We keep getting asked for a grab for the reception halls of biogas plants, and I want one of our own to sell with our cranes, about 40 a year. It's an orange-peel grab for wet organic waste: 1.5 m³ and 1,500 kg a bite. The stuff is sticky and acidic and has lumps in it, so each tip should push with at least 10 kN, and one hard lump must not hold the whole grab open. Plan on a bite a minute, closing within 12 s and opening within 8 s, and a life of a million bites.

The crane lifts 4 t, grab included. It gives us two rope falls 225 mm apart, ending in shackles with 30 mm pins, plus a supply cable (400 V three-phase, 50 Hz, 32 A) and a control cable. There is no closing rope and no oil from above, and the controller stays in the crane's electrical room. Open, the grab has to work in a bay 3.6 m wide. Closed, it has to pass a 2.1 m hatch and measure no more than 3.7 m from shackle pins to tips.

It will land on slopes and lean up to 30 degrees, and it has to keep working and come off the pile without damage. If the power fails it must keep its load. The cables must not carry their own pull at the connectors or get wound into the ropes. Plant fitters will service it in the hall with ordinary tools, so whatever needs regular care has to be easy to reach, and someone standing beside it must be able to stop it.

The designer's answer:

**What the crane and the pile demand**

Grab and payload may weigh 4 t, or 39 kN. With a hoisting factor of 1.6 the suspension sees 63 kN. The payload leaves 2,500 kg for the grab. The crane has no closing rope, so the drive rides on the grab. The other load case is digging: 10 kN at a tip about 1.4 m from its hinge needs 14 kN m.

**Five tines, each with its own cylinder**

Four tines would need shells about 1.4 m wide to close the same bowl, with their corners far from any spine. Six would need 8.7 litres of oil per closing, which takes 11.9 s from the pump chosen below. Five need shells of 1,016 mm and 7.3 litres.

One central cylinder of about 180 mm bore could do the same work through links, but the first tine to meet a lump would stop the rest. Electric screws would each need 90 kN, and would take the digging shocks in their threads. Five hydraulic cylinders piped in parallel let each tine settle on the load by itself.

**Force from cylinder to tip**

The cylinders have an 80 mm bore, a 50 mm rod and 290 mm of stroke. At 180 bar each pushes 18 × 5,027 = 90 kN and pulls 55 kN. The lever about the hinge runs from 190 to 240 mm over the 74 degrees of swing, so the hinge gets 17 to 22 kN m. The weakest point is fully shut: 90.5 × 190.5 / 1,406 = 12.3 kN at the tip. A 70 mm bore would give 9.4 kN and miss the target.

Taken as a bare rod over its full 950 mm, the extended cylinder buckles at about 700 kN. A guard tube keeps waste off the rod, 22 mm clear of the barrel but only about 2 mm clear of its port elbow, and drains through eight 18 mm holes.

**The tine's neck**

The tine narrows to 99 mm deep where it passes from the hinge to the bowl. The holding valve yields at 220 bar, so the cylinder can see 111 kN and the neck at most 26.6 kN m. Two 12 mm webs alone would reach about 680 MPa. A 25 mm plate inside each web makes the section 74 mm thick, and the stress falls to 220 MPa in S355.

The same plates share the open stop: 10.7 kN m on a face about 94 mm above the hinge gives some 114 kN, or about 42 MPa.

Shell and tip are 450 HB wear plate, 8 and 30 mm thick. The hinge is a 60 mm hardened pin in two greased bronze bushes, at about 18 MPa when digging.

**A column with holes in it**

The hoses run down inside the column and leave beside the cylinders, so none hangs outside the tines. That costs five 68 mm holes at one level. The worst bite is three neighbouring tines blocked while the other two have reached the end of their stroke. With a 220 × 30 mm tube the net section there carries 262 kN and 32 kN m, about 135 MPa; a 15 mm wall would see about 210 MPa. I take the thick wall because of the million bites.

**Power unit in a box on top**

A 32 cm³ gear pump at 1,460 rpm delivers about 44 l/min. Closing takes 7.3 litres, 10 s; opening takes 4.4 litres, 6 s. At 180 bar the pump needs 32 × 18 / 2π = 92 N m, or about 102 N m with a tenth lost. That is a little over the motor's rated 98 N m but far below its peak of 250, and full pressure should last only seconds of each bite. The 15 kW motor draws 29 A.

While opening, the oil comes back at 44 × 80² / (80² − 50²) = 72 l/min, so the filter is a 90 l/min type and the holding valve a 120 l/min one. I estimate 1.7 kW of heat at a bite a minute. The cooler on the bell housing sheds 5 kW at 40 K, so it needs about 14 K.

The strainer lies in the middle of the tank, where it stays under oil at 30 degrees of tilt. A dual counterbalance valve holds the tines without power, but only with the grab fully shut and its hoses sound.

**Hanging free, within stops**

Two links take the shackles. Below them the block swings 38 degrees each way in the links, the crosshead 10.8 degrees each way in the block, and the lifting frame 18 degrees each way under the fork. The swivel turns 45 degrees each way from square to the block; its lock pin then meets the crosshead, before the cables reach the ropes. The thrust bearing's static rating of 116 kN is 1.8 times the 63 kN.

A wider side swing would need a wider mouth in the block. Instead the block tilts with the grab beyond 10.8 degrees, and fork stem and links take the bending. I put the stem at about 160 MPa when hoisted off a 30 degree slope; that is an estimate still to be tested.

**Plate work for forty grabs**

That makes 200 tines a year. Cut and welded plate suits this number and lets each tine mix wear steel with S355; cast tines would need patterns and one alloy throughout. Plates are laser-cut, or plasma-cut where thick, and the shells are rolled. The lug and boss bores are finished in line after welding, because welding moves them. Pins, pistons, glands and rods are turned. Tank walls and covers are 3 mm sheet.

Motor, pump, valves, filter, cooler, spherical bearings, seals and switchgear are bought.

**Hoses, cables and the service lid**

Ten DN8 hoses run from a distributor under the service lid. Its ports lie in two rows of five, 42 mm from port to port, so each hose comes off alone from above. The roof's opening starts 21.5 mm in front of the distributor; at 9.5 mm a 22 mm spanner, about 10 mm thick, would not pass. Filter and filler sit under the same lid. Two strain ropes end at eye bolts in a plate whose post stands on the floor, so neither roof nor connectors carry the cables' pull once the cables are tied to the ropes with slack below. The ties, which aren't in the model yet, go with each grab, and whoever hangs it on the crane fits them before the first lift. The switchgear stands on rubber mounts, with an earth wire past them. An emergency stop on the roof drops the contactor and both solenoids.

**Order of assembly**

Weld and bore the column and tines, then press in the bushes. Build the cylinders and hang them on the column, then pin each tine to hinge and cylinder. Bolt on the box floor with its lifting frame, fit the power unit, lay hoses and cables, fill and bleed, close the covers, and pin on the block. Afterwards a tine or cylinder comes off by its own pins, each held by a keeper and two bolts; the ends of the head pins lie behind screwed facings.

**Check against the brief**

- Volume, 40 a year: the processes suit 200 tines a year; the welding hours have still to be worked out.
- Capacity, 1.5 m³: to be tested. The closed shells span about 1.6 m³ right up to the hub, but gaps open between them in the upper third, so this is a heaped figure. If the grab holds less, the shells must be widened there.
- Payload, 1,500 kg, and 4 t in all: the pieces add up to about 2,100 kg. That is 3,600 kg loaded, with 400 kg spare for oil, hoses and error. To be weighed and proof-loaded.
- Bay, 3.6 m: met, 3.2 m open. Hatch, 2.1 m: met, 1.86 m closed. Height, 3.7 m: met, 3.27 m from shackle pins to tips.
- Shackles: met, with 30.4 mm holes 225 mm apart for the 30 mm pins. Supply: met in running, 29 A of 32 A; the starting current has to be worked out against the crane's fuses.
- Tip force, 10 kN: met, 12.3 kN at the least.
- Closing and opening: met by calculation, 10 s and 6 s.
- Lumps: met, as each tine moves alone.
- Leaning 30 degrees: oil supply met, with 40 mm of oil over the strainer at the float's lowest level; hoisting off the slope to be tested.
- Power failure: missed. The load is safe only with the grab fully shut and its hoses sound. Half shut on a lump, oil can pass from one cylinder to another and let a tine sag. All cylinders share one holding valve and have no burst valves, so a burst hose can drop the load. That is the main weakness, and no grab goes out until each cylinder has its own holding valve, set to 220 bar and built into a larger port block, in place of the shared one on the closing side. The block's valve bore, its drillings and its room beside column and hoses have still to be worked out.
- Leachate: paint, wipers, seals and drained guards; to be tested.
- A million bites: not shown. At 180 bar the neck sees up to 180 MPa, while a weld of class 80 bears about 100 MPa a million times. Before release the load spectrum and the welds' classes must be worked out, and the neck made deeper if they fall short, as the cylinder's eye leaves little room for thicker plates. Then to be tested, first at the column's holes and the tine's neck.
- Cables: winding into the ropes is met by the swivel's stops; the pull is met only with the cables tied to the strain ropes, which is done before the first lift.
- Service access: met for filter and filler, from steps, as the roof is 2 m up with the grab standing open. Met for the front row of hoses too, where a spanner about 10 mm thick has 21.5 mm between the distributor and the edge of the roof's opening. Open for the hoses' lower ends, between cylinder and column, and for the 17 grease nipples: the head pins' lie behind 66 mm plugs, the swivel's inside the block, 2.3 m up. Room for spanner and grease gun has to be checked in the model, and the openings enlarged where it is lacking.
- Stop within reach: missed. With the grab standing open the button is about 2.1 m up and over a metre inside the circle of the tines; closed, it is about 2.9 m up. No grab goes to work until the hall has stops at floor level, within reach wherever people may stand beside the grab, that cut its supply and halt the crane. Their number, their places and their wiring to the crane's electrical room have to be worked out with the buyer for each hall. The model doesn't have these stops or the separate holding valves yet; it still shows the shared valve on the closing side.

There are no position sensors. A pressure switch reports the end of a stroke, and it cannot tell a closed grab from a blocked one.

design.py (build123d, millimetres) builds the pieces and their assembly, and ends with product, the parts list, where each made piece names the folder of its shop programs. Its other words: bodies: what moves as one, the first standing still; joins: how the copies of a body hold; joints: a tree, each at 0 in the pose drawn; stops: copies that meet at the end of a range; loops: pins that close a linkage; cables: drawn only; order: each copy with the way it comes from, and how far; show: about six seconds of the product at work; stands: false if it is held, hung or bolted down; mounted: what a wall, door or bench holds; digs: goes into the ground; carries: the load of its use; yearly: how many are made in a year; spec: the ratings, loads, sizes and flows of such a product; drives: what moves each axis; tools: tool points with their payload. Part 1 of 4:

FILE: design.py
"""Five-tine electro-hydraulic orange-peel grab for organic waste, 1.5 m3, hanging open under its hoist block."""
import math
from collections import namedtuple

from build123d import *


Thread = namedtuple("Thread", "d pitch")
M6, M8, M10, M12, M16, M20 = Thread(6, 1), Thread(8, 1.25), Thread(10, 1.5), Thread(12, 1.75), Thread(16, 2), Thread(20, 2.5)
M10F, M12F, M16F = Thread(10, 1), Thread(12, 1.5), Thread(16, 1.5)
M20F, M22F, M25F, M40F = Thread(20, 1.5), Thread(22, 1.5), Thread(25, 1.5), Thread(40, 1.5)
G14, G38, G12, G34, G114 = Thread(13.157, 1.337), Thread(16.662, 1.337), Thread(20.955, 1.814), Thread(26.441, 1.814), Thread(41.91, 2.309)  # ISO 228
FIT_UP = 0.1  # root gap of a welded seam
CUT_PLAY = 0.4  # of a pin or spigot in a laser-cut hole
LEAD_IN = 1  # chamfer on bores, spigots and pin ends

# ---- Axes
TINES = 5
PITCH = 360 / TINES
HINGE_R, HINGE_Z = 220, 577  # tine hinges
HEAD_R, HEAD_Z = 200, HINGE_Z + 825  # cylinder head pins
RAM_LEAN = 15  # from plumb, open
RAM_SHUT, STROKE = 660, 290  # pin to pin; travel
SWING_Z, SWING = HEAD_Z + 683, 18  # pin of the lifting eye; its swing each way
CROSS_Z, SIDE_SWING = SWING_Z + 145, 10.8  # trunnions of the hoist block; their swing each way
HANGER_SWING = 38  # of the block in its links, each way
BLOCK_YAW = 20
SWIVEL = 45  # each way from square to the block, so that the cables stay clear of the ropes

# ---- Tine: x outward and z up from its hinge; angles rise from +x
SHELL_AT, SHELL_R, SHELL_T = (660, -348), 655, 8  # centre of the roll, outside radius, plate
SHELL_FROM, SHELL_TO = -3.7, 147
SHELL_ROWS = [(0, 130), (590, 508), (1050, 508)]  # along the blank from the tip end, half width
SHELL_ROUNDS, SHELL_ROOT = (1000, 500), 62
STRIP_AT, STRIP_R, STRIP_T = (740, -145), 640, 15
STRIP_FROM, STRIP_TO = -16, 139
STRIP_NARROW, STRIP_WIDE = 160, 196
TIP_L, TIP_W, TIP_T, TIP_BLUNT, TIP_BARB = 188, 274, 30, 8, 6
TIP_LAND, TIP_BEVEL = 14, 40
STRIP_BUTT, SHELL_BUTT = 13, 9  # depth of the weld bevels that face the strip's two ends and the shell's end
WEB_T, WEB_OUT = 12, 66  # plate; from the middle to its outer face
WEB_HEEL, WEB_EAR, EAR_TO = 75, 65, 163  # radii round the hinge and the rod pin; where the ear runs out into the waist
NECK_FROM, EAR_FROM = 130, 102  # the webs rise through the strip's forked end, and run in one hollow sweep to the ear
STOP_X, STOP_UP = -20, 112  # the nose that meets hub ring and stop pad when the tine is open
WEB_RUN, WEB_FROM = 42, -0.4  # it ends short of the tip, so that the spine drains
GUSSET_T, GUSSET_BEND = 6, 14  # the ridge takes the brake's radius
Gusset = namedtuple("Gusset", "angle high half long")
UPPER_GUSSET, LOWER_GUSSET = Gusset(86, 135, 155, 400), Gusset(30, 80, 145, 305)
NECK_T, NECK_END = 25, 400  # plates inside the webs, from round the hinge boss to past the spine's shallowest place
NECK_BAY = 50  # corner radius of their bay for rod head and guard, which reaches from the ear to the nose
DIAPHRAGM_X = 345  # closes the spine behind the rod eye
BOSS_D, BOSS_HALF, BUSH_D = 110, 67, 75
BUSH_L, BUSH_FLANGE, BUSH_COLLAR, BUSH_PRESS = 56, 4.5, 92, 0.09
BUSH_GROOVE = (26, 32, 62)  # grease groove: from, to, diameter
ROD_BOSS_D = 76

# ---- Pins and keepers
LUG_T = 25
HUB_GAP, EYE_GAP = 72, 25.5  # from the middle to the inner face of the lugs
Pin = namedtuple("Pin", "d play half cross")  # bore that it fits and its play there, half the width that it spans, grease outlet
HINGE_PIN = Pin(60, 0.15, HUB_GAP + LUG_T, 10)  # the bushes close by 0.07 as they are pressed in
ROD_PIN, HEAD_PIN = Pin(50, 0.07, WEB_OUT, 0), Pin(50, 0.07, EYE_GAP + LUG_T, 0)
PIN_END, PIN_SLOT, SLOT_ROOT, PIN_NOSE, PIN_WAY = 16, 6, 0.5, 4, 4
KEEPER_L, KEEPER_W, KEEPER_T, KEEPER_HOLES, KEEPER_PLAY = 96, 30, 8, 72, 0.25  # after DIN 15058
ROD_KEEPER_TURN = 210

# ---- Cylinder 80/50: z runs from the head pin to the rod pin, x points at the column
BORE, BARREL_D, ROD_D, ROD_PLAY = 80, 100, 50, 0.1
EYE_R, EYE_T, EYE_FOOT, EYE_FOOT_W = 55, 45, 70, 68
EYE_BEVEL, SEAM_DEEP, SEAM_HALF = 20, 8, 5  # K bevel of the eye's foot; V groove between barrel and cap, backed by the spigot
BALL_D, BALL_W, BALL_SPHERE, BALL_INNER_W, EYE_SHOULDER = 75, 28, 66, 50, 68  # ISO 12240-1 series W, GE 50 LO
BALL_SEAT = BALL_D - 0.02  # M7
CLIP_GROOVE, CLIP_SLOT, CLIP_T = 78, 2.65, 2.5  # DIN 472 75 x 2.5
CAP_TO, CAP_SPIGOT, CAP_FLAT, CAP_RECESS = 106, 6, 41, (56, 3)
PORT_H, PORT_W, PORT_T, PORT_Y, OIL_WAY = 30, 60, 32, 18, 8
PIPE_D, PIPE_WALL, PIPE_X, BRAZE_GAP = 10, 1.5, 57, 0.1
PIPE_SOCKET, PIPE_LAP = 6, 10  # in the port block, where it ends clear of the hose end's stud, ISO 1179; in the elbow
ELBOW_L, ELBOW_W, ELBOW_T, ELBOW_BACK = 38, 20, 19, 18
PISTON_L, PISTON_D, PISTON_GAP = 48, 79.6, 1
PISTON_GUIDES, PISTON_SEAL = (4, 34.3), (21, 27.3, 64.5)  # where the guide grooves start; the seal's groove, ISO 7425-1
GUIDE_W, GUIDE_ROOT = 9.7, 77  # for guide tape 9.5 x 1.5
PISTON_THREAD, HEAD_THREAD, GLAND_THREAD = Thread(36, 2), Thread(42, 2), Thread(85, 2)
ROD_SEAT_D, ROD_SEAT_L, ROD_RING = 40, 16, (6, 10, 44.8)  # the piston's seat and its O-ring groove
ROD_STUD, ROD_ROOT, RELIEF = 32, 0.8, 4
GLAND_NOSE_D, GLAND_NOSE, GLAND_LAND, GLAND_IN, GLAND_L, GLAND_D = 72, 10, 24, 52, 62, 100
GLAND_RING, GLAND_SEAL, GLAND_WIPER = (14, 19.4, 73.6), (32, 40, 60), (54, 59, 58)  # grooves: from, to, diameter
WIPER_LAND = 55.5  # bore outside the wiper's groove, ISO 6195 type A
SPANNER_D, SPANNER_DEEP, GLAND_SPANNER, PISTON_SPANNER = 8, 8, 40, 27  # holes for a pin spanner
GUARD_D, GUARD_T, GUARD_FROM, GUARD_TO = 150, 3, 120, 543
COLLAR_T, COLLAR_L = 5, 42
ROD_HEAD_FROM, ROD_HEAD_SEAT, ROD_HEAD_D, ROD_HEAD_BODY, ROD_HEAD_NECK, ROD_HEAD_BORE = 526, 143.6, 136, 30, 92, 42
GUARD_SCREWS, GUARD_SCREW_IN = 4, 9
DRAINS, DRAIN_D, DRAIN_R = 8, 18, 56  # what falls into the guard leaves through the rod head

# ---- Column
COLUMN_D, COLUMN_T = 220, 30  # hollow bar
HUB_FLAT, HUB_LUG_R, HUB_UP, HUB_DRAIN, PAD_T = 142, 70, 100, 30, 15  # drain and stop pads
HUB_BEVEL = 10  # K bevel of the lugs' backs
RIB_T, RIB_SNIPE = 30, 20  # ribs between the column and the lugs' backs; their inner corners clear the column's seams
HEAD_UP, HEAD_DOWN, HEAD_OUT, HEAD_CORNER = 60, 56, 250, 35
HEAD_LAND, HEAD_BEVEL, HEAD_SNIPE = 2, 30, 20  # the head lugs' heels: root face, angle of the single bevel, corner that clears the head plate's seam
FLANGE_D, FLANGE_CIRCLE, FLANGE_BOLTS, HOSE_WAY = 300, 250, 10, 150  # bolts and hose way
DOWEL_D, DOWEL_L = 12, 35
WINDOW_Z, WINDOW_D, WINDOW_RISE = HEAD_Z - 92, 68, 10  # hose holes; they rise inward, as the hoses do
FACING_T, FACING_BEND, FACING_W, FACING_TONGUE, FACING_SCREWS = 3, 5, 206, 80, 140
FACING_TAPER, FACING_KNEE, FACING_FOOT, FACING_END = (-70, -107), -127, -235, -275  # from the head pins
HATCH_W, HATCH_T, HATCH_HOLE, HATCH_Z = 100, 2, 66, -5

# ---- Power box: z from the top of its floor
BOX_W, BOX_D, BOX_H, FLOOR_T, FLOOR_PROUD = 920, 880, 499, 15, 3
COVER_T, COVER_BEND, COVER_RETURN, COVER_GAP, ROOF_T = 3, 5, 48, 1, 3
POST, POST_Y, POST_SCREWS = 30, 415, (35, 175, 318, 465)
STUD_Z, COVER_STUD_L = 420, 25  # the side covers hang on two studs while their screws are out
GRIP, GRIP_Y, GRIP_Z = (110, 35), 250, 420  # hand slots of the right cover
FRAME_T, FRAME_EYE, FRAME_FOOT, FRAME_ARCH, FRAME_KNEE = 40, 48, (130, 210), (230, 70), 60  # below the roof
FRAME_SHOULDER, FRAME_BEVEL = 12, 18  # from the pin to where the eye's stop faces begin; K bevel of the feet
SOLE_X, SOLE_W, SOLE_T = (90, 220), 150, 25  # a sole plate under each foot
VENT_T, VENT_HOLE, VENT_PITCH, VENT_ROW = 3, 20, 31.5, 27.3
Vent = namedtuple("Vent", "at w h columns rows screws")
FRONT_VENT = Vent((-92, 222), 222, 408, 6, 12, [(0, 182), (0, -182)])
SIDE_VENT = Vent((-88, 180), 420, 330, 12, 10, [(-180, 150), (180, 150), (-180, -150), (180, -150)])
VENT_BLANK = ((0, 135), 36)  # the front vent's unpierced spot
SIGHT_Y, SIGHT_Z, SIGHT_W, SIGHT_H, SIGHT_BOLTS = 310, 230, 44, 240, 200
CLIP_X, CLIP_Z = (-321, -229), 317
INLET_AT, STOP_AT, CLEAT_AT, CONTROL_AT = (-412, 90), (115, -388), (50, -290), (408, -376)
CLEAT_SCREWS, EYE_BOLTS_AT = 34, [(345, -305), (418, -305)]
ANCHOR_AT, ANCHOR_X, ANCHOR_Y, ANCHOR_T = (378, -338), (323, 440), (-356, -283), 15  # post and plate that take the strain ropes down to the floor
SERVICE_AT, SERVICE_HOLE, SERVICE_LID, SERVICE_SCREWS = (50, 220), (520, 348), (580, 376), (550, 332)  # over distributor, filter and filler, with room for a spanner in front

# ---- Power unit
MOTOR_X, MOTOR_Y, MOTOR_H, MOTOR_L, MOTOR_D = 110, -250, 160, 530, 314  # IEC 160L B35; x is its flange's face
MOTOR_FLANGE, MOTOR_CIRCLE, MOTOR_SPIGOT, MOTOR_FLANGE_T = 350, 300, 250, 15
MOTOR_FEET_X, MOTOR_FEET_Y, MOTOR_FOOT_T, MOTOR_SHAFT, MOTOR_SHAFT_L = (-108, -362), 127, 20, 42, 110
MOTOR_BOX = (-140, 150, 250)  # terminal box: place, width, top
BELL_L, PUMP_PILOT, PUMP_BOLTS, PUMP_FLANGE_T = 190, 101.6, 146, 14  # SAE J744 B, two bolts
COOLER_W, COOLER_TOP, COOLER_Z, COOLER_PORTS = 260, 250, (32, 168), (215, (140, 60))  # the core on the bell housing; its ports: height, inlet and outlet
PUMP_L, PUMP_W, PUMP_PORT, PUMP_SHAFT, PUMP_SHAFT_L = 140, 120, 78, 22.2, 41
HUB_D, HUB_L, JAW_L, JAWS = 80, 45, 24, 4
RAIL_W, RAIL_T, RAIL_ENDS, RAIL_OVER = 60, 15, (-330, 180), 30
BUFFER_D, BUFFER_H, BUFFER_NUT = 50, 30, 9
TANK_X, TANK_Y, TANK_H, TANK_T, TANK_BEND, LID_T = 420, (175, 425), 400, 3, 5, 8
RIM_W, GASKET_T, GASKET_GAP, LID_BOLTS = 24, 3, 2.5, 7  # bolts along each long side
FOOT_W, FOOT_T, FOOT_Y, FOOT_OUT, FOOT_BOLTS = 80, 8, (190, 392), 32, (208, 374)
# The strainer lies in the middle of the tank: at 30 degrees of tilt and the float's lowest level, 40 of oil stand over its higher end.
SUCTION_AT, STRAINER_Y, SUCTION_PIPE, SUCTION_BEND = (378, 90), 330, (48.3, 3.2), 100
BAFFLE_X, BAFFLE_TOP, BAFFLE_NOTCH = 110, 220, 25
DRAIN_AT, DRAIN_WAY = (250, 250), 44  # in the tank's bottom, over a hole in the floor
Boss = namedtuple("Boss", "thread d spigot long")
SUCTION_BOSS, TANK_BOSS = Boss(G114, 60, 52, 22), Boss(G38, 32, 24, 12)
FILTER_AT, FILTER_BOWL, FILTER_BOLTS, FILTER_PORT, BREATHER_AT, LEVEL_AT = (245, 325), 70, 104, (45, 32), (0, 345), (0, 270)
VALVE_AT, SUBPLATE, SUBPLATE_SINK = (285, 70), (120, 104, 115), (14, 30)
VALVE_BOLTS, SUBPLATE_BOLTS = (54, 46), (100, 84)  # ISO 4401 size 05 face
VALVE_PORTS = {"P": (0, -16.7), "A": (-10.3, -1.6), "B": (10.3, -1.6), "T": (23.8, 9.5)}
VALVE_LEVELS = {"P": 80, "A": 90, "B": 42, "T": 80}
SWITCH_LEVEL = 40  # on the pump's line, so that it ends both strokes
VALVE_WAY, SANDWICH_H, VALVE_H, VALVE_GRIP, VALVE_W, SOLENOID_X = 10, 50, 70, 30, 70, 110
DISTRIBUTOR_X, DISTRIBUTOR_Y, DISTRIBUTOR_Z, DISTRIBUTOR_W, DISTRIBUTOR_H = (-200, 135), 97.5, 390, 60, 50
GALLERY_Y, GALLERY_Z, PORTS_FROM, PORT_PITCH, INLETS_X = 12, 34, -175, 42, (70, 112)  # the closing line's gallery lies in front, the opening line's behind
ARM_X, ARM_W, ARM_T, ARM_SCREWS = 30, 40, 25, 22
CABINET_AT, CABINET, CABINET_T = (-345, 45), (130, 200, 300), 2
SMALL_BUFFER_D, SMALL_BUFFER_H, SMALL_BUFFER_NUT = 25, 20, 6
EARTH_AT, EARTH_STUD = (-395, -125), (-50, 150, 12)  # the frame's earth screw; the cabinet's studs: x, z, length

# ---- Hoist block: z from its trunnions
BLOCK_W, BLOCK_D, BLOCK_TOP, BLOCK_WAIST = 266, 200, 165, 150
BLOCK_SHOULDER, BLOCK_KNEE, BLOCK_BOTTOM, BLOCK_MOUTH = (42, 8), -4, -72, 96
BLOCK_T, BLOCK_BEND, CHEEK_T, CHEEK_TOP, END_T, END_BEND = 10, 15, 15, 30, 6, 8
END_NOTCH = (42, 24)  # lets the trunnion in
END_WINDOW, END_WINDOW_Z, BLOCK_LID_T, BLOCK_LID_Z, BLOCK_SCREWS = (116, 80), 104, 15, 146, (-108, -58, 58, 108)
BLOCK_LID_PLAY = 0.3  # each side
HANGER_Z, HANGER_PIN_D, HANGER_T, HANGER_EYE, HANGER_W, HANGER_L = 114, 30, 25, 30, 38, 115
Bush = namedtuple("Bush", "bore outside long flange")  # wrapped bushes, ISO 3547, in H7 seats
HANGER_BUSH, TRUNNION_BUSH, STEM_BUSH = Bush(30, 34, 26, 42), Bush(35, 39, 16, 47), Bush(50, 55, 50, 65)
SWING_BUSH = Bush(40, 50, 40, 0)  # hardened tension bush, DIN 1498: its edges bear when the block tilts with the grab
JOURNAL_PLAY, END_FLOAT = 0.05, 0.2
CROSS_L, CROSS_W, CROSS_BELOW, CROSS_ABOVE = 115, 100, 28, 82
CROSS_NOTCH, CROSS_MOUTH, CROSS_NIPPLE_Y = 67, 88, -8  # floor of the notches that stop the swivel; bore above it
TRUNNION_SEAT, TRUNNION_IN, TRUNNION_PRESS = 32, 29, 0.07
TRUNNION_PIN_D, TRUNNION_PIN_L, TRUNNION_PIN_AT = 8, 90, (9, 9)  # from the trunnion's shoulder, and off its axis
THRUST_D, THRUST_BORE, THRUST_H, THRUST_Z, THRUST_PLAY = 78, 50, 22, 30, 1  # ISO 104, 51210
FORK_D, FORK_W, FORK_SLOT, FORK_DOWN, FORK_CROWN, FORK_BODY, FORK_CONE, FORK_NECK, FORK_NOSE = 96, 82, 42, 44, 50, 51, 70, 58, 14
FORK_ROOT, STEM_ROOT = 4, 2
FORK_THREAD, FORK_NUT_D, FORK_NUT_H, FORK_NUT_RING = Thread(48, 3), 78.6, 34, (5, 9.8, 73.4)
FORK_COTTER, COTTER_D, COTTER_L = 23, 12, 120  # locks the nut; its ends swing in the crosshead's notches
SWING_PIN_D = 40
HANGER_Y = BLOCK_D / 2 + END_FLOAT  # the links' inner faces, which lean on the block
HANGER_FLANGE = (HANGER_BUSH.outside - HANGER_BUSH.bore) / 2  # their bushes' flanges lie outside
Headed = namedtuple("Headed", "d grip head head_t")  # pins with a head, and a washer that a castle nut draws against their shoulder
SWING_PIN = Headed(SWING_PIN_D, FORK_W + 2 * END_FLOAT, 50, 6)
HANGER_PIN = Headed(HANGER_PIN_D, 2 * (HANGER_Y + HANGER_T + HANGER_FLANGE + END_FLOAT), 44, 8)
PIN_THREAD, PIN_TAIL, PIN_WASHER, PIN_COTTER, PIN_COTTER_D = Thread(24, 2), 40, (25, 50, 10), 33, 5


# ---- Helpers
def polar(r, angle, at=(0, 0)):
    return (at[0] + r * math.cos(math.radians(angle)), at[1] + r * math.sin(math.radians(angle)))


def frame(at, z_dir, x_dir=None):
    return Location(Plane(origin=at, z_dir=z_dir, x_dir=x_dir))


UP, DOWN, LEFT, RIGHT, FRONT, BACK = (0, 0, 1), (0, 0, -1), (-1, 0, 0), (1, 0, 0), (0, -1, 0), (0, 1, 0)
ON_END = (Align.CENTER, Align.CENTER, Align.MIN)
SIDES = (-1, 1)
CUT = Mode.SUBTRACT
Drilling = namedtuple("Drilling", "at along d depth thread thread_depth", defaults=(None, 0))  # depth to the drill's point


def tapped(at, along, thread, deep, drilled=None):
    """A tapped hole with its core drilling."""
    core = round((thread.d - thread.pitch) * 20 + 0.01) / 20
    return Drilling(at, along, core, drilled or round(deep + 3 * thread.pitch + 0.3 * core), thread, deep)


def tapped_through(at, along, thread, wall):
    return tapped(at, along, thread, wall + 2 * thread.pitch)


def drum(d, z0, z1, mode=Mode.ADD):
    with Locations((0, 0, min(z0, z1))):
        Cylinder(d / 2, abs(z1 - z0), align=ON_END, mode=mode)


def brick(x, y, z, mode=Mode.ADD):
    """A box between pairs of limits."""
    with Locations((min(x), min(y), min(z))):
        Box(*(abs(b - a) for a, b in (x, y, z)), align=Align.MIN, mode=mode)


def hexagon(across, z0, z1, mode=Mode.ADD):
    with BuildSketch(Plane.XY.offset(z0), mode=Mode.PRIVATE) as flats:
        RegularPolygon(across / 2, 6, major_radius=False)
    extrude(flats.sketch, amount=z1 - z0, mode=mode)


def turned(rows, mode=Mode.ADD):
    """Revolves a half section of (diameter, z) rows about Z."""
    with BuildSketch(Plane.XZ, mode=Mode.PRIVATE) as half:
        Polygon(*[(d / 2, z) for d, z in rows], align=None)
    revolve(half.sketch, Axis.Z, mode=mode)


def groove(where, toward):
    """Cuts a groove (from, to, root diameter) that opens toward another diameter."""
    z0, z1, root = where
    turned([(root, z0), (toward, z0), (toward, z1), (root, z1)], CUT)


def round_reliefs(*places):
    """Thread reliefs (from, to, root diameter) with a full radius."""
    with BuildSketch(Plane.XZ, mode=Mode.PRIVATE) as reliefs:
        for z0, z1, root in places:
            with Locations((root / 2, (z0 + z1) / 2)):
                SlotOverall(root, z1 - z0, align=(Align.MIN, Align.CENTER))
    revolve(reliefs.sketch, Axis.Z, mode=CUT)


def drill(holes):
    for hole in holes:
        point = hole.depth - hole.d / 2 / math.tan(math.radians(59))
        mouth = [(hole.thread.d / 2, -1), (hole.thread.d / 2, hole.thread_depth), (hole.d / 2, hole.thread_depth)] if hole.thread else [(hole.d / 2, -1)]
        tool = Solid.revolve(Face(Wire.make_polygon([(r, 0, z) for r, z in [(0, -1), *mouth, (hole.d / 2, point), (0, hole.depth)]])), 360, Axis.Z)
        add(frame(hole.at, hole.along) * tool, mode=CUT)


def folded(line, t, radius, plane):
    """The section of a sheet whose middle follows line, bent at each corner with that inside radius."""
    points = [Vector(p) for p in line]
    ways = [(b - a).normalized() for a, b in zip(points, points[1:])]
    normals = [Vector(-w.Y, w.X) for w in ways]
    mitres = [normals[0], *((a + b) / (1 + a.dot(b)) for a, b in zip(normals, normals[1:])), normals[-1]]
    with BuildSketch(plane, mode=Mode.PRIVATE) as section:
        Polygon(*[p - m * t / 2 for p, m in zip(points, mitres)], *[p + m * t / 2 for p, m in zip(points[::-1], mitres[::-1])], align=None)
        for p, m, a, b in zip(points[1:], mitres[1:], ways, ways[1:]):
            for side in SIDES:
                inside = side * a.cross(b).Z > 0
                fillet(section.vertices().sort_by_distance(p + m * side * t / 2)[0], radius if inside else radius + t)
    return section.sketch


def rolled(radius, t, start, rows):
    """Plate rolled about Y from the angle start; rows: length along its middle, half width."""
    with BuildPart(mode=Mode.PRIVATE) as plate:
        for run, half in rows:
            x, z = polar(1, start + math.degrees(run / (radius - t / 2)))
            with BuildSketch(Plane(origin=(x * radius, 0, z * radius), x_dir=(x, 0, z), z_dir=(-z, 0, x))):
                Rectangle(4 * t, 2 * half)
        loft()
        Cylinder(radius, 4 * radius, rotation=(90, 0, -90), mode=Mode.INTERSECT)
        Cylinder(radius - t, 4 * radius, rotation=(90, 0, -90), mode=CUT)
    return plate.part


# ---- Sizes that follow from the above
ROD_PIN_AT = polar(RAM_SHUT, RAM_LEAN - 90, (HEAD_R - HINGE_R, HEAD_Z - HINGE_Z))
LEVER, BASE = math.hypot(*ROD_PIN_AT), math.hypot(HEAD_R - HINGE_R, HEAD_Z - HINGE_Z)
TINE_SWING = math.degrees(math.acos((LEVER**2 + BASE**2 - (RAM_SHUT + STROKE) ** 2) / (2 * LEVER * BASE)) - math.acos((LEVER**2 + BASE**2 - RAM_SHUT**2) / (2 * LEVER * BASE)))
SHELL_L = math.radians(SHELL_TO - SHELL_FROM) * (SHELL_R - SHELL_T / 2)
STRIP_L = math.radians(STRIP_TO - STRIP_FROM) * (STRIP_R - STRIP_T / 2)
STRIP_RUN = (Vector(polar(SHELL_R, SHELL_FROM, SHELL_AT)) - STRIP_AT).dot(Vector(polar(1, STRIP_FROM - 90)))  # straight, as far as the shell's end
PISTON_FROM = CAP_TO + CAP_SPIGOT + PISTON_GAP
GLAND_FROM = PISTON_FROM + PISTON_L + STROKE
BARREL_L = GLAND_FROM + GLAND_IN - CAP_TO
ROD_PORT = GLAND_FROM + GLAND_NOSE / 2
PIPE_R, PIPE_TURN = math.hypot(PIPE_X, PORT_Y), math.degrees(math.atan2(PORT_Y, PIPE_X))
PIPE_FROM = EYE_FOOT + PORT_H - PIPE_SOCKET
PIPE_L = ROD_PORT - ELBOW_BACK + PIPE_LAP - PIPE_FROM
ROD_L = ROD_HEAD_FROM - PISTON_FROM - PISTON_L
ROD_HEAD_L = RAM_SHUT - EYE_FOOT - ROD_HEAD_FROM
COLUMN_FROM = HINGE_Z - HUB_LUG_R + LUG_T
COLUMN_L = HEAD_Z + HEAD_UP - COLUMN_FROM
HEAD_TOP = HEAD_Z + HEAD_UP + LUG_T
FACING_R = HEAD_OUT * math.cos(math.pi / TINES) + HEAD_PIN.half * math.sin(math.pi / TINES)
FLOOR_Z = HEAD_TOP + LUG_T + FLOOR_T
POST_X = BOX_W / 2 - 2 * COVER_T - POST / 2
MOTOR_Z = BUFFER_H + RAIL_T + MOTOR_H
RIM_TOP = FOOT_T + TANK_H + LID_T
TANK_TOP = RIM_TOP + GASKET_GAP + LID_T
FORK_NUT_Z = CROSS_Z - SWING_Z + THRUST_Z + THRUST_H


# ======== Tine
def shell_blank():
    rows = [*SHELL_ROWS, (SHELL_L, SHELL_ROOT)]
    with BuildSketch(mode=Mode.PRIVATE) as blank:
        Polygon(*[(run, -half) for run, half in rows], *rows[::-1], align=None)
        for (run, _), radius in zip(SHELL_ROWS[1:], SHELL_ROUNDS):
            fillet(blank.vertices().filter_by_position(Axis.X, run - 1, run + 1), radius)
    return blank.sketch


def make_shell():
    edge = Wire([e for e in shell_blank().edges() if e.center().Y > 1])
    rows = sorted((p.X, p.Y) for p in edge.positions([k / 40 for k in range(41)]))
    with BuildPart() as shell:
        add(rolled(SHELL_R, SHELL_T, SHELL_FROM, rows))
    return shell.part


STRIP_END = frame((polar(STRIP_R, STRIP_FROM)[0], 0, polar(STRIP_R, STRIP_FROM)[1]), (-polar(1, STRIP_FROM)[0], 0, -polar(1, STRIP_FROM)[1]),
                  (polar(1, STRIP_FROM - 90)[0], 0, polar(1, STRIP_FROM - 90)[1]))  # x toward the tip, z into the plate
STRIP_FORK = 2 * (WEB_OUT + FIT_UP)


def make_back_strip():
    with BuildPart() as strip:
        add(rolled(STRIP_R, STRIP_T, STRIP_FROM, [(STRIP_L * k / 16, (STRIP_NARROW + (STRIP_WIDE - STRIP_NARROW) * k / 16) / 2) for k in range(17)]))
        with BuildSketch(Plane(STRIP_END)):
            Rectangle(STRIP_RUN, STRIP_NARROW, align=(Align.MIN, Align.CENTER))
        extrude(amount=STRIP_T)
        with Locations(Rot(0, -NECK_FROM, 0)):  # the fork, whose prongs lie along the webs
            brick((0, 2 * STRIP_R), (-STRIP_FORK / 2, STRIP_FORK / 2), (0, STRIP_R), CUT)
    return strip.part


TIP_EDGES = [((TIP_BARB, -TIP_W / 2), (TIP_L, -TIP_BLUNT / 2)), ((TIP_L, TIP_BLUNT / 2), (TIP_BARB, TIP_W / 2))]


def tip_blank():
    with BuildSketch(mode=Mode.PRIVATE) as blank:
        Polygon((0, -TIP_W / 2), *TIP_EDGES[0], *TIP_EDGES[1], (0, TIP_W / 2), align=None)
    return blank.sketch


def make_tip():
    with BuildPart() as tip:
        extrude(tip_blank(), amount=TIP_T)
        for a, b in TIP_EDGES:  # both cutting edges are bevelled on the inner face
            way = (Vector(b) - Vector(a)).normalized()
            split(bisect_by=Plane(origin=(*a, TIP_LAND), x_dir=way, z_dir=Vector(UP).rotate(Axis((0, 0, 0), way), TIP_BEVEL)), keep=Keep.BOTTOM)
        split(bisect_by=Plane.XY.offset(STRIP_BUTT).rotated((0, TIP_BEVEL, 0)), keep=Keep.TOP)  # the heel is bevelled on both faces for its welds
        split(bisect_by=Plane.XY.offset(TIP_T - SHELL_BUTT).rotated((0, -TIP_BEVEL, 0)), keep=Keep.BOTTOM)
    return tip.part


def keeper_offset(pin):
    return pin.d / 2 - PIN_SLOT + KEEPER_PLAY + KEEPER_W / 2


def keeper_holes(pin, t, at=(0, 0), turn=0):
    return [tapped_through((*polar(side * KEEPER_HOLES / 2, 90 - turn, polar(keeper_offset(pin), 180 - turn, at)), t), DOWN, M10, t) for side in SIDES]


WEB_HOLES = keeper_holes(ROD_PIN, WEB_T, ROD_PIN_AT, ROD_KEEPER_TURN)


def web_blank():
    """The neck is 99 deep at its throat; its shoulder is bevelled for the strip's butt weld, and the step below backs the root."""
    back, belly = STRIP_R - STRIP_T - FIT_UP, SHELL_R + FIT_UP
    nose = polar(WEB_RUN, STRIP_FROM - 90, polar(back, STRIP_FROM, STRIP_AT))
    heel_from = math.degrees(math.acos(STOP_X / WEB_HEEL))
    with BuildSketch(mode=Mode.PRIVATE) as blank:
        with BuildLine():
            top = CenterArc(STRIP_AT, back, STRIP_FROM, NECK_FROM - STRIP_FROM)
            ear = CenterArc(ROD_PIN_AT, WEB_EAR, EAR_FROM, EAR_TO - EAR_FROM)
            heel = CenterArc((0, 0), WEB_HEEL, heel_from, 300 - heel_from)
            under = CenterArc(SHELL_AT, belly, WEB_FROM, SHELL_TO - WEB_FROM)
            shoulder = Line(top @ 1, polar(STRIP_R, NECK_FROM, STRIP_AT))
            TangentArc(shoulder @ 1, ear @ 0, tangent=top % 1)
            TangentArc(ear @ 1, (STOP_X, STOP_UP), tangent=ear % 1)  # hollow, to clear the guard when the tine is shut
            Line((STOP_X, STOP_UP), heel @ 0)
            Line(heel @ 1, under @ 1)
            Polyline(under @ 0, nose, top @ 0)
        make_face()
        chamfer(blank.vertices().sort_by_distance(shoulder @ 1)[0], STRIP_BUTT)
        Circle(BOSS_D / 2 + FIT_UP, mode=CUT)
        with Locations(ROD_PIN_AT):
            Circle(ROD_BOSS_D / 2 + FIT_UP, mode=CUT)
    return blank.sketch


def make_web():
    with BuildPart() as web:
        extrude(web_blank(), amount=WEB_T, dir=UP)
        drill(WEB_HOLES)
    return web.part


NECK_HOLES = [Drilling((*hole.at[:2], NECK_T), DOWN, 11, NECK_T + 5) for hole in WEB_HOLES]  # clear the keeper's bolts and their tap


def neck_blank():
    with BuildSketch(mode=Mode.PRIVATE) as blank:
        add(web_blank())
        with Locations((NECK_END, 0)):
            Rectangle(STRIP_R, 2 * STRIP_R, align=(Align.MAX, Align.CENTER), mode=Mode.INTERSECT)
        with Locations((ROD_PIN_AT[0] - WEB_EAR, STOP_UP)):
            RectangleRounded(STRIP_R, STRIP_R, NECK_BAY, align=(Align.MAX, Align.MIN), mode=CUT)
    return blank.sketch


def make_neck_plate():
    with BuildPart() as plate:
        extrude(neck_blank(), amount=NECK_T, dir=UP)
        drill(NECK_HOLES)
    return plate.part


def gusset(size):
    """A plate folded along a ridge that falls from the web (y = 0) to the shell (z = 0)."""
    sag = lambda x: SHELL_R - math.sqrt(SHELL_R**2 - x * x)
    apex, fall = Vector(0, 0, size.high), (size.high + sag(size.half)) / size.half
    ridge = Vector(0, size.long, -size.high).normalized()
    normal = Vector(fall, size.high / size.long, 1).normalized()
    facet = Plane(origin=apex, x_dir=ridge.cross(normal), z_dir=normal)
    on_shell = lambda x: facet.to_local_coords(Vector(x, size.long * (1 + (sag(x) - fall * x) / size.high), -sag(x)))
    fold = math.asin(normal.X)
    setback = GUSSET_BEND * math.tan(fold)
    foot, toe = on_shell(size.half), on_shell(setback + GUSSET_T)
    head = foot * (setback / foot.X)
    with BuildPart() as plate:
        with BuildSketch(facet):
            with BuildLine():
                Polyline(toe, (setback, toe.Y), head, foot)
                ThreePointArc(foot, on_shell(size.half / 2), toe)
            make_face()
        wing = extrude(amount=GUSSET_T, dir=normal)
        seam = plate.faces().sort_by_distance(facet.from_local_coords((setback, (head.Y + toe.Y) / 2, GUSSET_T / 2)))[0]
        revolve(seam, Axis(facet.from_local_coords(head) - normal * GUSSET_BEND, -ridge), 2 * math.degrees(fold))
        add(mirror(wing, Plane.YZ, mode=Mode.PRIVATE))
    return plate.part


def make_upper_gusset():
    return gusset(UPPER_GUSSET)


def make_lower_gusset():
    return gusset(LOWER_GUSSET)


DIAPHRAGM_Z = (SHELL_AT[1] + math.sqrt(SHELL_R**2 - (DIAPHRAGM_X + WEB_T - SHELL_AT[0]) ** 2) + FIT_UP,
               STRIP_AT[1] + math.sqrt((STRIP_R - STRIP_T) ** 2 - (DIAPHRAGM_X - STRIP_AT[0]) ** 2) - FIT_UP)


def make_diaphragm():
    with BuildPart() as plate:
        with BuildSketch():
            Rectangle(DIAPHRAGM_Z[1] - DIAPHRAGM_Z[0], 2 * (WEB_OUT - WEB_T - NECK_T))
            chamfer(vertices(), WEB_T)
        extrude(amount=WEB_T)
    return plate.part


def sleeve(outer, inner, long):
    """A ring with all four edges chamfered."""
    with BuildPart() as ring:
        drum(outer, 0, long)
        drum(inner, 0, long, CUT)
        chamfer(ring.edges().filter_by(GeomType.CIRCLE), LEAD_IN)
    return ring.part


def make_hinge_boss():
    return sleeve(BOSS_D, BUSH_D, 2 * BOSS_HALF)


def make_rod_boss():
    return sleeve(ROD_BOSS_D, ROD_PIN.d, WEB_OUT - EYE_GAP)


BUSH_OUTSIDE = [(BUSH_D + BUSH_PRESS - 2 * LEAD_IN, BUSH_L), (BUSH_D + BUSH_PRESS, BUSH_L - 3 * LEAD_IN),
                (BUSH_D + BUSH_PRESS, BUSH_FLANGE), (BUSH_COLLAR, BUSH_FLANGE), (BUSH_COLLAR, 0)]
BUSH_INSIDE = [(HINGE_PIN.d + 2 * LEAD_IN, 0), (HINGE_PIN.d, LEAD_IN), (HINGE_PIN.d, BUSH_L - LEAD_IN), (HINGE_PIN.d + 2 * LEAD_IN, BUSH_L)]


def make_hinge_bush():
    with BuildPart() as bush:
        turned(BUSH_OUTSIDE + BUSH_INSIDE)
        groove(BUSH_GROOVE, HINGE_PIN.d - 1)
    return bush.part


# ======== Pins
def pin_rows(pin):
    d, end = pin.d - pin.play, pin.half + PIN_END
    return [(d - 2 * LEAD_IN, end), (d, end - LEAD_IN), (d, PIN_NOSE - pin.half), (d - 3 * LEAD_IN, -pin.half)]


def pin_holes(pin):
    end = pin.half + PIN_END
    return [tapped((0, 0, end), DOWN, M10F, 8, end - pin.cross + PIN_WAY + 1), Drilling((pin.d / 2, 0, pin.cross), LEFT, PIN_WAY, pin.d / 2)]


def kept_pin(pin):
    with BuildPart() as part:
        turned([(0, pin.half + PIN_END), *pin_rows(pin), (0, -pin.half)])
        with BuildSketch(Plane.XZ):
            with Locations((PIN_SLOT - pin.d / 2, pin.half + KEEPER_T / 2)):
                RectangleRounded(pin.d, KEEPER_T + 2 * KEEPER_PLAY, SLOT_ROOT, align=(Align.MAX, Align.CENTER))
        extrude(amount=pin.d, both=True, mode=CUT)
        drill(pin_holes(pin))
    return part.part


def make_hinge_pin():
    return kept_pin(HINGE_PIN)


def make_rod_pin():
    return kept_pin(ROD_PIN)


def make_head_pin():
    return kept_pin(HEAD_PIN)


def make_keeper():
    with BuildPart() as keeper:
        with BuildSketch():
            RectangleRounded(KEEPER_W, KEEPER_L, 4)
            with GridLocations(0, KEEPER_HOLES, 1, 2):
                Circle(11 / 2, mode=CUT)
        extrude(amount=KEEPER_T)
    return keeper.part


# ======== Cylinder
SEAM_ROOT = BARREL_D - 2 * SEAM_DEEP
BARREL_MOUTH = BARREL_L - GLAND_IN + GLAND_LAND  # where the honed bore ends
BARREL_RELIEF = (BARREL_MOUTH + 2, BARREL_MOUTH + 2 + RELIEF, GLAND_THREAD.d + 0.5)
BARREL_PORT = [Drilling((BARREL_D / 2, 0, ROD_PORT - CAP_TO), LEFT, OIL_WAY, 15)]


def make_barrel():
    with BuildPart() as barrel:
        turned([(0, 0), (SEAM_ROOT, 0), (BARREL_D, SEAM_HALF), (BARREL_D, BARREL_L), (0, BARREL_L)])
        chamfer(barrel.edges().filter_by(GeomType.CIRCLE).sort_by(Axis.Z)[-1], LEAD_IN)
        turned([(0, 0), (BORE, 0), (BORE, BARREL_MOUTH - 2), (BORE + 2, BARREL_MOUTH + 2), (GLAND_THREAD.d, BARREL_MOUTH + 2), (GLAND_THREAD.d, BARREL_L), (0, BARREL_L)], CUT)
        groove(BARREL_RELIEF, BORE)
        drill(BARREL_PORT)
    return barrel.part


CAP_L = CAP_TO - EYE_FOOT
CAP_ROWS = [(BORE - 0.2 - 2 * LEAD_IN, CAP_L + CAP_SPIGOT), (BORE - 0.2, CAP_L + CAP_SPIGOT - LEAD_IN), (BORE - 0.2, CAP_L),
            (SEAM_ROOT, CAP_L), (BARREL_D, CAP_L - SEAM_HALF), (BARREL_D, 0)]
CAP_HOLES = [Drilling((CAP_FLAT, -PORT_Y, PORT_H / 2), LEFT, OIL_WAY, CAP_FLAT + 5), Drilling((0, -PORT_Y, CAP_L + CAP_SPIGOT - CAP_RECESS[1]), DOWN, OIL_WAY - 1, 27)]


def make_cylinder_cap():
    with BuildPart() as cap:
        turned([(0, CAP_L + CAP_SPIGOT), *CAP_ROWS, (0, 0)])
        drum(CAP_RECESS[0], CAP_L + CAP_SPIGOT - CAP_RECESS[1], CAP_L + CAP_SPIGOT, CUT)
        brick((CAP_FLAT, BARREL_D), (-BARREL_D, BARREL_D), (0, PORT_H), CUT)
        drill(CAP_HOLES)
    return cap.part


def eye_blank():
    with BuildSketch(mode=Mode.PRIVATE) as blank:
        with BuildLine():
            crown = CenterArc((0, 0), EYE_R, -20, 220)
            Polyline(crown @ 1, (-EYE_FOOT_W / 2, -EYE_FOOT), (EYE_FOOT_W / 2, -EYE_FOOT), crown @ 0)
        make_face()
    return blank.sketch


def make_cylinder_eye():
    with BuildPart() as eye:
        extrude(eye_blank(), amount=EYE_T, dir=UP)
        chamfer(eye.edges().filter_by(Axis.X).group_by(Axis.Y)[0], EYE_BEVEL)
        drum(EYE_SHOULDER, 0, EYE_T, CUT)
        turned([(0, (EYE_T - BALL_W) / 2), (BALL_SEAT, (EYE_T - BALL_W) / 2), (BALL_SEAT, EYE_T - LEAD_IN), (BALL_SEAT + 2 * LEAD_IN, EYE_T), (0, EYE_T)], CUT)
        drum(CLIP_GROOVE, (EYE_T + BALL_W) / 2, (EYE_T + BALL_W) / 2 + CLIP_SLOT, CUT)
    return eye.part


PORT_HOLES = [*[tapped((PORT_T, side * PORT_Y, PORT_H / 2), LEFT, G38, 14, 21) for side in SIDES],
              Drilling((PORT_T, -PORT_Y, PORT_H / 2), LEFT, OIL_WAY, PORT_T + 4), Drilling((PIPE_X - CAP_FLAT, PORT_Y, PORT_H), DOWN, OIL_WAY - 1, PORT_H / 2 + 1)]


def make_port_block():
    with BuildPart() as block:
        brick((0, PORT_T), (-PORT_W / 2, PORT_W / 2), (0, PORT_H))
        drill(PORT_HOLES)
        with Locations((PIPE_X - CAP_FLAT, PORT_Y)):
            drum(PIPE_D + BRAZE_GAP, PORT_H - PIPE_SOCKET, PORT_H, CUT)
    return block.part


def tube(d, wall, long):
    with BuildPart() as length:
        drum(d, 0, long)
        drum(d - 2 * wall, 0, long, CUT)
    return length.part


def make_feed_pipe():
    return tube(PIPE_D, PIPE_WALL, PIPE_L)


ELBOW_PIPE = PIPE_R - BARREL_D / 2
ELBOW_HOLES = [tapped((ELBOW_PIPE, 0, ELBOW_L), DOWN, M12F, 14, 21), Drilling((ELBOW_PIPE, 0, ELBOW_L), DOWN, PIPE_D + BRAZE_GAP, ELBOW_L + 4),
               Drilling((0, 0, ELBOW_BACK), RIGHT, OIL_WAY - 1, ELBOW_PIPE + 2)]


def make_port_elbow():
    """Welded all round on the bare barrel, then drilled and tapped; the pipe is slid in through it, and a plug that seals in its thread shuts the hole."""
    with BuildPart() as block:
        brick((0, ELBOW_T), (-ELBOW_W / 2, ELBOW_W / 2), (0, ELBOW_L))
        drill(ELBOW_HOLES)
    return block.part


PISTON_GROOVES = [PISTON_SEAL, *[(z, z + GUIDE_W, GUIDE_ROOT) for z in PISTON_GUIDES]]
PISTON_RING = (PISTON_L - ROD_RING[1], PISTON_L - ROD_RING[0], ROD_RING[2])
PISTON_LOCK_Z = PISTON_GUIDES[0] + GUIDE_W / 2  # a set screw under the first guide ring locks the piston on its rod
PISTON_HOLES = [*[Drilling((side * PISTON_SPANNER, 0, 0), UP, SPANNER_D, SPANNER_DEEP + 2) for side in SIDES],
                tapped_through((0, GUIDE_ROOT / 2, PISTON_LOCK_Z), FRONT, M8, (GUIDE_ROOT - PISTON_THREAD.d) / 2 + 2)]


def make_piston():
    with BuildPart() as piston:
        drum(PISTON_D, 0, PISTON_L)
        drum(ROD_SEAT_D, PISTON_L - ROD_SEAT_L - 1, PISTON_L, CUT)
        chamfer(piston.edges().filter_by(GeomType.CIRCLE).filter_by(lambda e: not 1 < e.center().Z < PISTON_L - 1), LEAD_IN)
        drum(PISTON_THREAD.d, 0, PISTON_L, CUT)
        for where in PISTON_GROOVES:
            groove(where, BORE)
        groove(PISTON_RING, PISTON_THREAD.d)
        drill(PISTON_HOLES)
    return piston.part


ROD_TAIL = 2 - PISTON_L
ROD_PISTON_END = [(PISTON_THREAD.d - 3, ROD_TAIL), (PISTON_THREAD.d, ROD_TAIL + 1.5),
                  (PISTON_THREAD.d, -ROD_SEAT_L), (ROD_SEAT_D - 2, -ROD_SEAT_L), (ROD_SEAT_D - 0.06, 3 - ROD_SEAT_L),
                  (ROD_SEAT_D - 0.06, 0), (ROD_D - 3, 0), (ROD_D - ROD_PLAY, PIN_NOSE)]
ROD_EYE_END = [(HEAD_THREAD.d - 3, ROD_L + ROD_STUD), (HEAD_THREAD.d, ROD_L + ROD_STUD - 1.5), (HEAD_THREAD.d, ROD_L), (ROD_D - ROD_PLAY, ROD_L)]
ROD_RELIEFS = [(-ROD_SEAT_L - RELIEF, -ROD_SEAT_L, PISTON_THREAD.d - 4.4), (ROD_L, ROD_L + RELIEF, HEAD_THREAD.d - 4.4)]


def make_rod():
    with BuildPart() as rod:
        turned([(0, ROD_TAIL), *ROD_PISTON_END, *ROD_EYE_END[::-1], (0, ROD_L + ROD_STUD)])
        fillet(rod.edges().filter_by(GeomType.CIRCLE).filter_by_position(Axis.Z, -0.1, 0.1).sort_by(SortBy.RADIUS)[0], ROD_ROOT)
        round_reliefs(*ROD_RELIEFS)
    return rod.part


GLAND_STUD = GLAND_LAND + 2 + RELIEF
GLAND_ROWS = [(GLAND_NOSE_D - 2, 0), (GLAND_NOSE_D, 1), (GLAND_NOSE_D, GLAND_NOSE), (BORE - 2, GLAND_NOSE),
              (BORE - 0.08, GLAND_NOSE + 2), (BORE - 0.08, GLAND_STUD), (GLAND_THREAD.d - 3, GLAND_STUD),
              (GLAND_THREAD.d, GLAND_STUD + 1.5), (GLAND_THREAD.d, GLAND_IN), (GLAND_D - 2, GLAND_IN), (GLAND_D, GLAND_IN + 1), (GLAND_D, GLAND_L - 1), (GLAND_D - 2, GLAND_L)]
GLAND_BORE = [(WIPER_LAND, GLAND_L), (WIPER_LAND, GLAND_WIPER[0]), (ROD_D, GLAND_WIPER[0]), (ROD_D, 1), (ROD_D + 2, 0)]
GLAND_RELIEF = (GLAND_IN - RELIEF, GLAND_IN, GLAND_THREAD.d - 3)
GLAND_HOLES = [Drilling((*polar(GLAND_SPANNER, 90 * k), GLAND_L), DOWN, SPANNER_D, SPANNER_DEEP + 1) for k in range(4)]


def make_gland():
    with BuildPart() as gland:
        turned(GLAND_ROWS + GLAND_BORE)
        for where in (GLAND_RING, GLAND_RELIEF):
            groove(where, BARREL_D)
        for where in (GLAND_SEAL, GLAND_WIPER):
            groove(where, ROD_D - 1)
        drill(GLAND_HOLES)
    return gland.part


GUARD_SEAT = GUARD_TO - ROD_HEAD_FROM
GUARD_SCREW_WAYS = [(*polar(1, 360 * (k + 0.5) / GUARD_SCREWS), 0) for k in range(GUARD_SCREWS)]
ROD_HEAD_ROWS = [(ROD_HEAD_NECK, ROD_HEAD_L), (ROD_HEAD_D, ROD_HEAD_BODY), (ROD_HEAD_D, GUARD_SEAT),
                 (ROD_HEAD_SEAT - 2, GUARD_SEAT), (ROD_HEAD_SEAT, GUARD_SEAT - 1), (ROD_HEAD_SEAT, 0)]
ROD_HEAD_RELIEF = (ROD_HEAD_BORE - 2 * RELIEF, ROD_HEAD_BORE, HEAD_THREAD.d + 0.5)
ROD_HEAD_HOLES = [*[tapped((x * ROD_HEAD_SEAT / 2, y * ROD_HEAD_SEAT / 2, GUARD_SEAT - GUARD_SCREW_IN), (-x, -y, 0), M8, 12) for x, y, _ in GUARD_SCREW_WAYS],
                  *[Drilling((*polar(DRAIN_R, 360 * (k + 0.5) / DRAINS), 0), UP, DRAIN_D, ROD_HEAD_L + 6) for k in range(DRAINS)]]


def make_rod_head():
    with BuildPart() as head:
        turned([(0, ROD_HEAD_L), *ROD_HEAD_ROWS, (0, 0)])
        drum(HEAD_THREAD.d, 0, ROD_HEAD_BORE, CUT)
        groove(ROD_HEAD_RELIEF, HEAD_THREAD.d - 1)
        drill(ROD_HEAD_HOLES)
    return head.part


GUARD_L = GUARD_TO - GUARD_FROM
GUARD_HOLES = [Drilling((x * GUARD_D / 2, y * GUARD_D / 2, GUARD_L - GUARD_SCREW_IN), (-x, -y, 0), 9, 8) for x, y, _ in GUARD_SCREW_WAYS]


def make_guard_tube():
    with BuildPart() as guard:
        add(tube(GUARD_D, GUARD_T, GUARD_L))
        drill(GUARD_HOLES)
    return guard.part


COLLAR_D = GUARD_D + 2 * (FIT_UP + COLLAR_T)


def make_guard_collar():
    return tube(COLLAR_D, COLLAR_T, COLLAR_L)


# ======== Column
FACING_SCREW_Z = (FACING_END + 15, HEAD_UP + LUG_T / 2)
COLUMN_HOLES = [tapped((*polar(COLUMN_D / 2, PITCH * (k + 0.5)), HEAD_Z + FACING_SCREW_Z[0] - COLUMN_FROM), (*polar(-1, PITCH * (k + 0.5)), 0), M8, 16)
                for k in range(TINES)]
WINDOW_WAY = polar(1, 180 - WINDOW_RISE)
WINDOW_MOUTH = polar(WINDOW_D / 2 * math.tan(math.radians(WINDOW_RISE)), -WINDOW_RISE, (COLUMN_D / 2, WINDOW_Z - COLUMN_FROM))
COLUMN_HOLES += [Drilling((*polar(WINDOW_MOUTH[0], PITCH * k), WINDOW_MOUTH[1]), (*polar(WINDOW_WAY[0], PITCH * k), WINDOW_WAY[1]), WINDOW_D, COLUMN_T + WINDOW_D)
                 for k in range(TINES)]


def make_column_tube():
    with BuildPart() as column:
        add(tube(COLUMN_D, COLUMN_T, COLUMN_L))
        drill(COLUMN_HOLES)
    return column.part


def make_hub_floor():
    with BuildPart() as plate:
        with BuildSketch():
            RegularPolygon(HUB_FLAT, TINES, major_radius=False, rotation=PITCH / 2)
            Circle(HUB_DRAIN / 2, mode=CUT)
        extrude(amount=LUG_T)
    return plate.part

def make_hub_ring():
    """A tongue between each pair of lugs braces them, and stops the tine."""
    half, end = HUB_GAP - FIT_UP, HINGE_R + STOP_X
    sector = [(HUB_FLAT, -half), (end, -half), (end, half), (HUB_FLAT, half), (HUB_FLAT, HUB_FLAT * math.tan(math.pi / TINES))]
    with BuildPart() as plate:
        with BuildSketch():
            Polygon(*[polar(y, PITCH * k + 90, polar(x, PITCH * k)) for k in range(TINES) for x, y in sector], align=None)
            Circle(COLUMN_D / 2 + FIT_UP, mode=CUT)
        extrude(amount=LUG_T)
    return plate.part


RIB_H = HINGE_Z + HUB_UP - LUG_T - COLUMN_FROM - 2 * FIT_UP
RIB_END = (HUB_FLAT - FIT_UP - RIB_T / 2 * math.sin(math.pi / TINES)) / math.cos(math.pi / TINES)  # its edges meet the lands of the lugs' K bevels


def make_hub_rib():
    """Stands between hub floor and hub ring, and ties the two lugs that meet at a corner to the column."""
    with BuildPart() as rib:
        with BuildSketch():
            with Locations((COLUMN_D / 2 + FIT_UP, 0)):
                Rectangle(RIB_END - COLUMN_D / 2 - FIT_UP, RIB_H, align=Align.MIN)
            chamfer(vertices().group_by(Axis.X)[0], RIB_SNIPE)
        extrude(amount=RIB_T)
    return rib.part


def make_stop_pad():
    """Lies on a tongue of the hub ring, flush with its end, with its back against the column."""
    with BuildPart() as pad:
        with BuildSketch():
            Polygon((HINGE_R + STOP_X, -WEB_OUT), (HINGE_R + STOP_X, WEB_OUT), (HUB_FLAT, WEB_OUT),
                    (COLUMN_D / 4, WEB_OUT / 3), (COLUMN_D / 4, -WEB_OUT / 3), (HUB_FLAT, -WEB_OUT), align=None)
            Circle(COLUMN_D / 2 + FIT_UP, mode=CUT)
        extrude(amount=PAD_T)
    return pad.part


def hub_lug_blank(hole):
    with BuildSketch(mode=Mode.PRIVATE) as blank:
        with BuildLine():
            nose = CenterArc((0, 0), HUB_LUG_R, -90, 166)
            Polyline(nose @ 1, (HUB_FLAT - HINGE_R, HUB_UP), (HUB_FLAT - HINGE_R, -HUB_LUG_R), nose @ 0)
        make_face()
        Circle(hole / 2, mode=CUT)
    return blank.sketch


HEAD_HEEL = math.sqrt((COLUMN_D / 2) ** 2 - EYE_GAP**2) + FIT_UP


def head_lug_blank(hole):
    with BuildSketch(mode=Mode.PRIVATE) as blank:
        with Locations((HEAD_HEEL - HEAD_R, -HEAD_DOWN)):
            Rectangle(HEAD_OUT - HEAD_HEEL, HEAD_UP + HEAD_DOWN, align=Align.MIN)
        fillet(blank.vertices().group_by(Axis.X)[-1].sort_by(Axis.Y)[0], HEAD_CORNER)
        chamfer(blank.vertices().group_by(Axis.X)[0].sort_by(Axis.Y)[-1], HEAD_SNIPE)
        Circle(hole / 2, mode=CUT)
    return blank.sketch


def lug(blank, pin, bevel=0):
    with BuildPart() as plate:
        extrude(blank(pin.d), amount=LUG_T, dir=UP)
        if bevel:
            chamfer(plate.edges().filter_by(Axis.Y).group_by(Axis.X)[0], bevel)
        chamfer(plate.edges().filter_by(GeomType.CIRCLE).filter_by(lambda e: abs(e.radius - pin.d / 2) < 0.01).sort_by(Axis.Z)[-1], LEAD_IN)
        drill(keeper_holes(pin, LUG_T))
    return plate.part


def make_hub_lug():
    return lug(hub_lug_blank, HINGE_PIN, HUB_BEVEL)


def head_lug(side):
    """The heel is bevelled on the upper (1) or the lower face (-1): the one that looks away from the cylinder's eye, where the torch has room."""
    lean = polar(1, side * HEAD_BEVEL)
    with BuildPart() as plate:
        add(lug(head_lug_blank, HEAD_PIN))
        root = (HEAD_HEEL - HEAD_R, 0, LUG_T / 2 - side * (LUG_T / 2 - HEAD_LAND))
        split(bisect_by=Plane(origin=root, z_dir=(lean[0], 0, -lean[1])), keep=Keep.TOP)
    return plate.part


def make_head_lug():
    """On the keeper's side."""
    return head_lug(1)


def make_far_head_lug():
    return head_lug(-1)


HEAD_PLATE_HOLES = [tapped((*polar(side * FACING_SCREWS / 2, PITCH * (k + 0.5) + 90, polar(FACING_R, PITCH * (k + 0.5))), LUG_T / 2), (*polar(-1, PITCH * (k + 0.5)), 0), M8, 16)
                    for k in range(TINES) for side in SIDES]


def head_plate_blank():
    with BuildSketch(mode=Mode.PRIVATE) as blank:
        Polygon(*[polar(side * HEAD_PIN.half, PITCH * k + 90, polar(HEAD_OUT, PITCH * k)) for k in range(TINES) for side in SIDES], align=None)
        Circle(HOSE_WAY / 2, mode=CUT)
    return blank.sketch


def make_head_plate():
    with BuildPart() as plate:
        extrude(head_plate_blank(), amount=LUG_T)
        drill(HEAD_PLATE_HOLES)
    return plate.part


FLANGE_BOLTS_AT = [polar(FLANGE_CIRCLE / 2, 360 * (k + 0.5) / FLANGE_BOLTS) for k in range(FLANGE_BOLTS)]
DOWELS_AT = [polar(FLANGE_CIRCLE / 2, angle) for angle in (PITCH, -PITCH)]  # unevenly spaced, so that the box goes on one way only
FLANGE_HOLES = [tapped_through((*at, LUG_T), DOWN, M20, LUG_T) for at in FLANGE_BOLTS_AT]


def flange_blank():
    with BuildSketch(mode=Mode.PRIVATE) as blank:
        Circle(FLANGE_D / 2)
        Circle(HOSE_WAY / 2, mode=CUT)
    return blank.sketch


def make_flange():
    with BuildPart() as flange:
        extrude(flange_blank(), amount=LUG_T)
        drill(FLANGE_HOLES)
        with Locations(*DOWELS_AT):
            drum(DOWEL_D, 0, LUG_T, CUT)
    return flange.part


FACING_SCREWS_AT = [(FACING_R, -FACING_SCREWS / 2, FACING_SCREW_Z[1]), (FACING_R, FACING_SCREWS / 2, FACING_SCREW_Z[1]), (COLUMN_D / 2, 0, FACING_SCREW_Z[0])]


def make_facing():
    """Covers the pin ends between two cylinders; z from the head pins."""
    outer, inner, top = FACING_R + FACING_T / 2, (COLUMN_D + FACING_T) / 2, HEAD_UP + LUG_T
    half = [(FACING_TONGUE / 2, FACING_END - 1), (FACING_TONGUE / 2, FACING_TAPER[1]), (FACING_W / 2, FACING_TAPER[0]), (FACING_W / 2, top + 1)]
    with BuildPart() as facing:
        extrude(folded([(outer, top), (outer, FACING_KNEE), (inner, FACING_FOOT), (inner, FACING_END)], FACING_T, FACING_BEND, Plane.XZ), amount=FACING_W, both=True)
        with BuildSketch(Plane.YZ):
            Polygon(*half, *[(-y, z) for y, z in half[::-1]], align=None)
            with Locations((0, HATCH_Z)):
                Circle(HATCH_HOLE / 2, mode=CUT)
            with Locations(*[(y, z) for _, y, z in FACING_SCREWS_AT]):
                Circle(9 / 2, mode=CUT)
        extrude(amount=HEAD_OUT, mode=Mode.INTERSECT)
    return facing.part


def make_hatch_plate():
    with BuildPart() as plate:
        with BuildSketch():
            RectangleRounded(HATCH_W, HATCH_W, 8)
            Circle(HATCH_HOLE / 2, mode=CUT)
        extrude(amount=HATCH_T)
    return plate.part


# ======== Power box
BUFFERS_AT = [(x, MOTOR_Y + side * MOTOR_FEET_Y) for side in SIDES for x in RAIL_ENDS]
TANK_BOLTS_AT = [(side * (TANK_X + FOOT_OUT / 2), y) for side in SIDES for y in FOOT_BOLTS]
SUBPLATE_BOLTS_AT = [(sx * SUBPLATE_BOLTS[0] / 2, sy * SUBPLATE_BOLTS[1] / 2) for sx in SIDES for sy in SIDES]
CABINET_EARS_AT = [(x, side * (CABINET[1] / 2 - 25)) for x in (-CABINET[0] / 2 - 28, CABINET[0] / 2 + 16) for side in SIDES]
FLOOR_HOLES = [*[tapped_through((*at, 0), DOWN, M10, FLOOR_T) for at in BUFFERS_AT + TANK_BOLTS_AT],
               *[tapped_through((VALVE_AT[0] + x, VALVE_AT[1] + y, 0), DOWN, M8, FLOOR_T) for x, y in SUBPLATE_BOLTS_AT],
               *[tapped_through((CABINET_AT[0] + x, CABINET_AT[1] + y, 0), DOWN, M6, FLOOR_T) for x, y in CABINET_EARS_AT],
               *[Drilling((*at, 0), DOWN, DOWEL_D + 0.2, FLOOR_T + 5) for at in DOWELS_AT], tapped_through((*EARTH_AT, 0), DOWN, M6, FLOOR_T)]
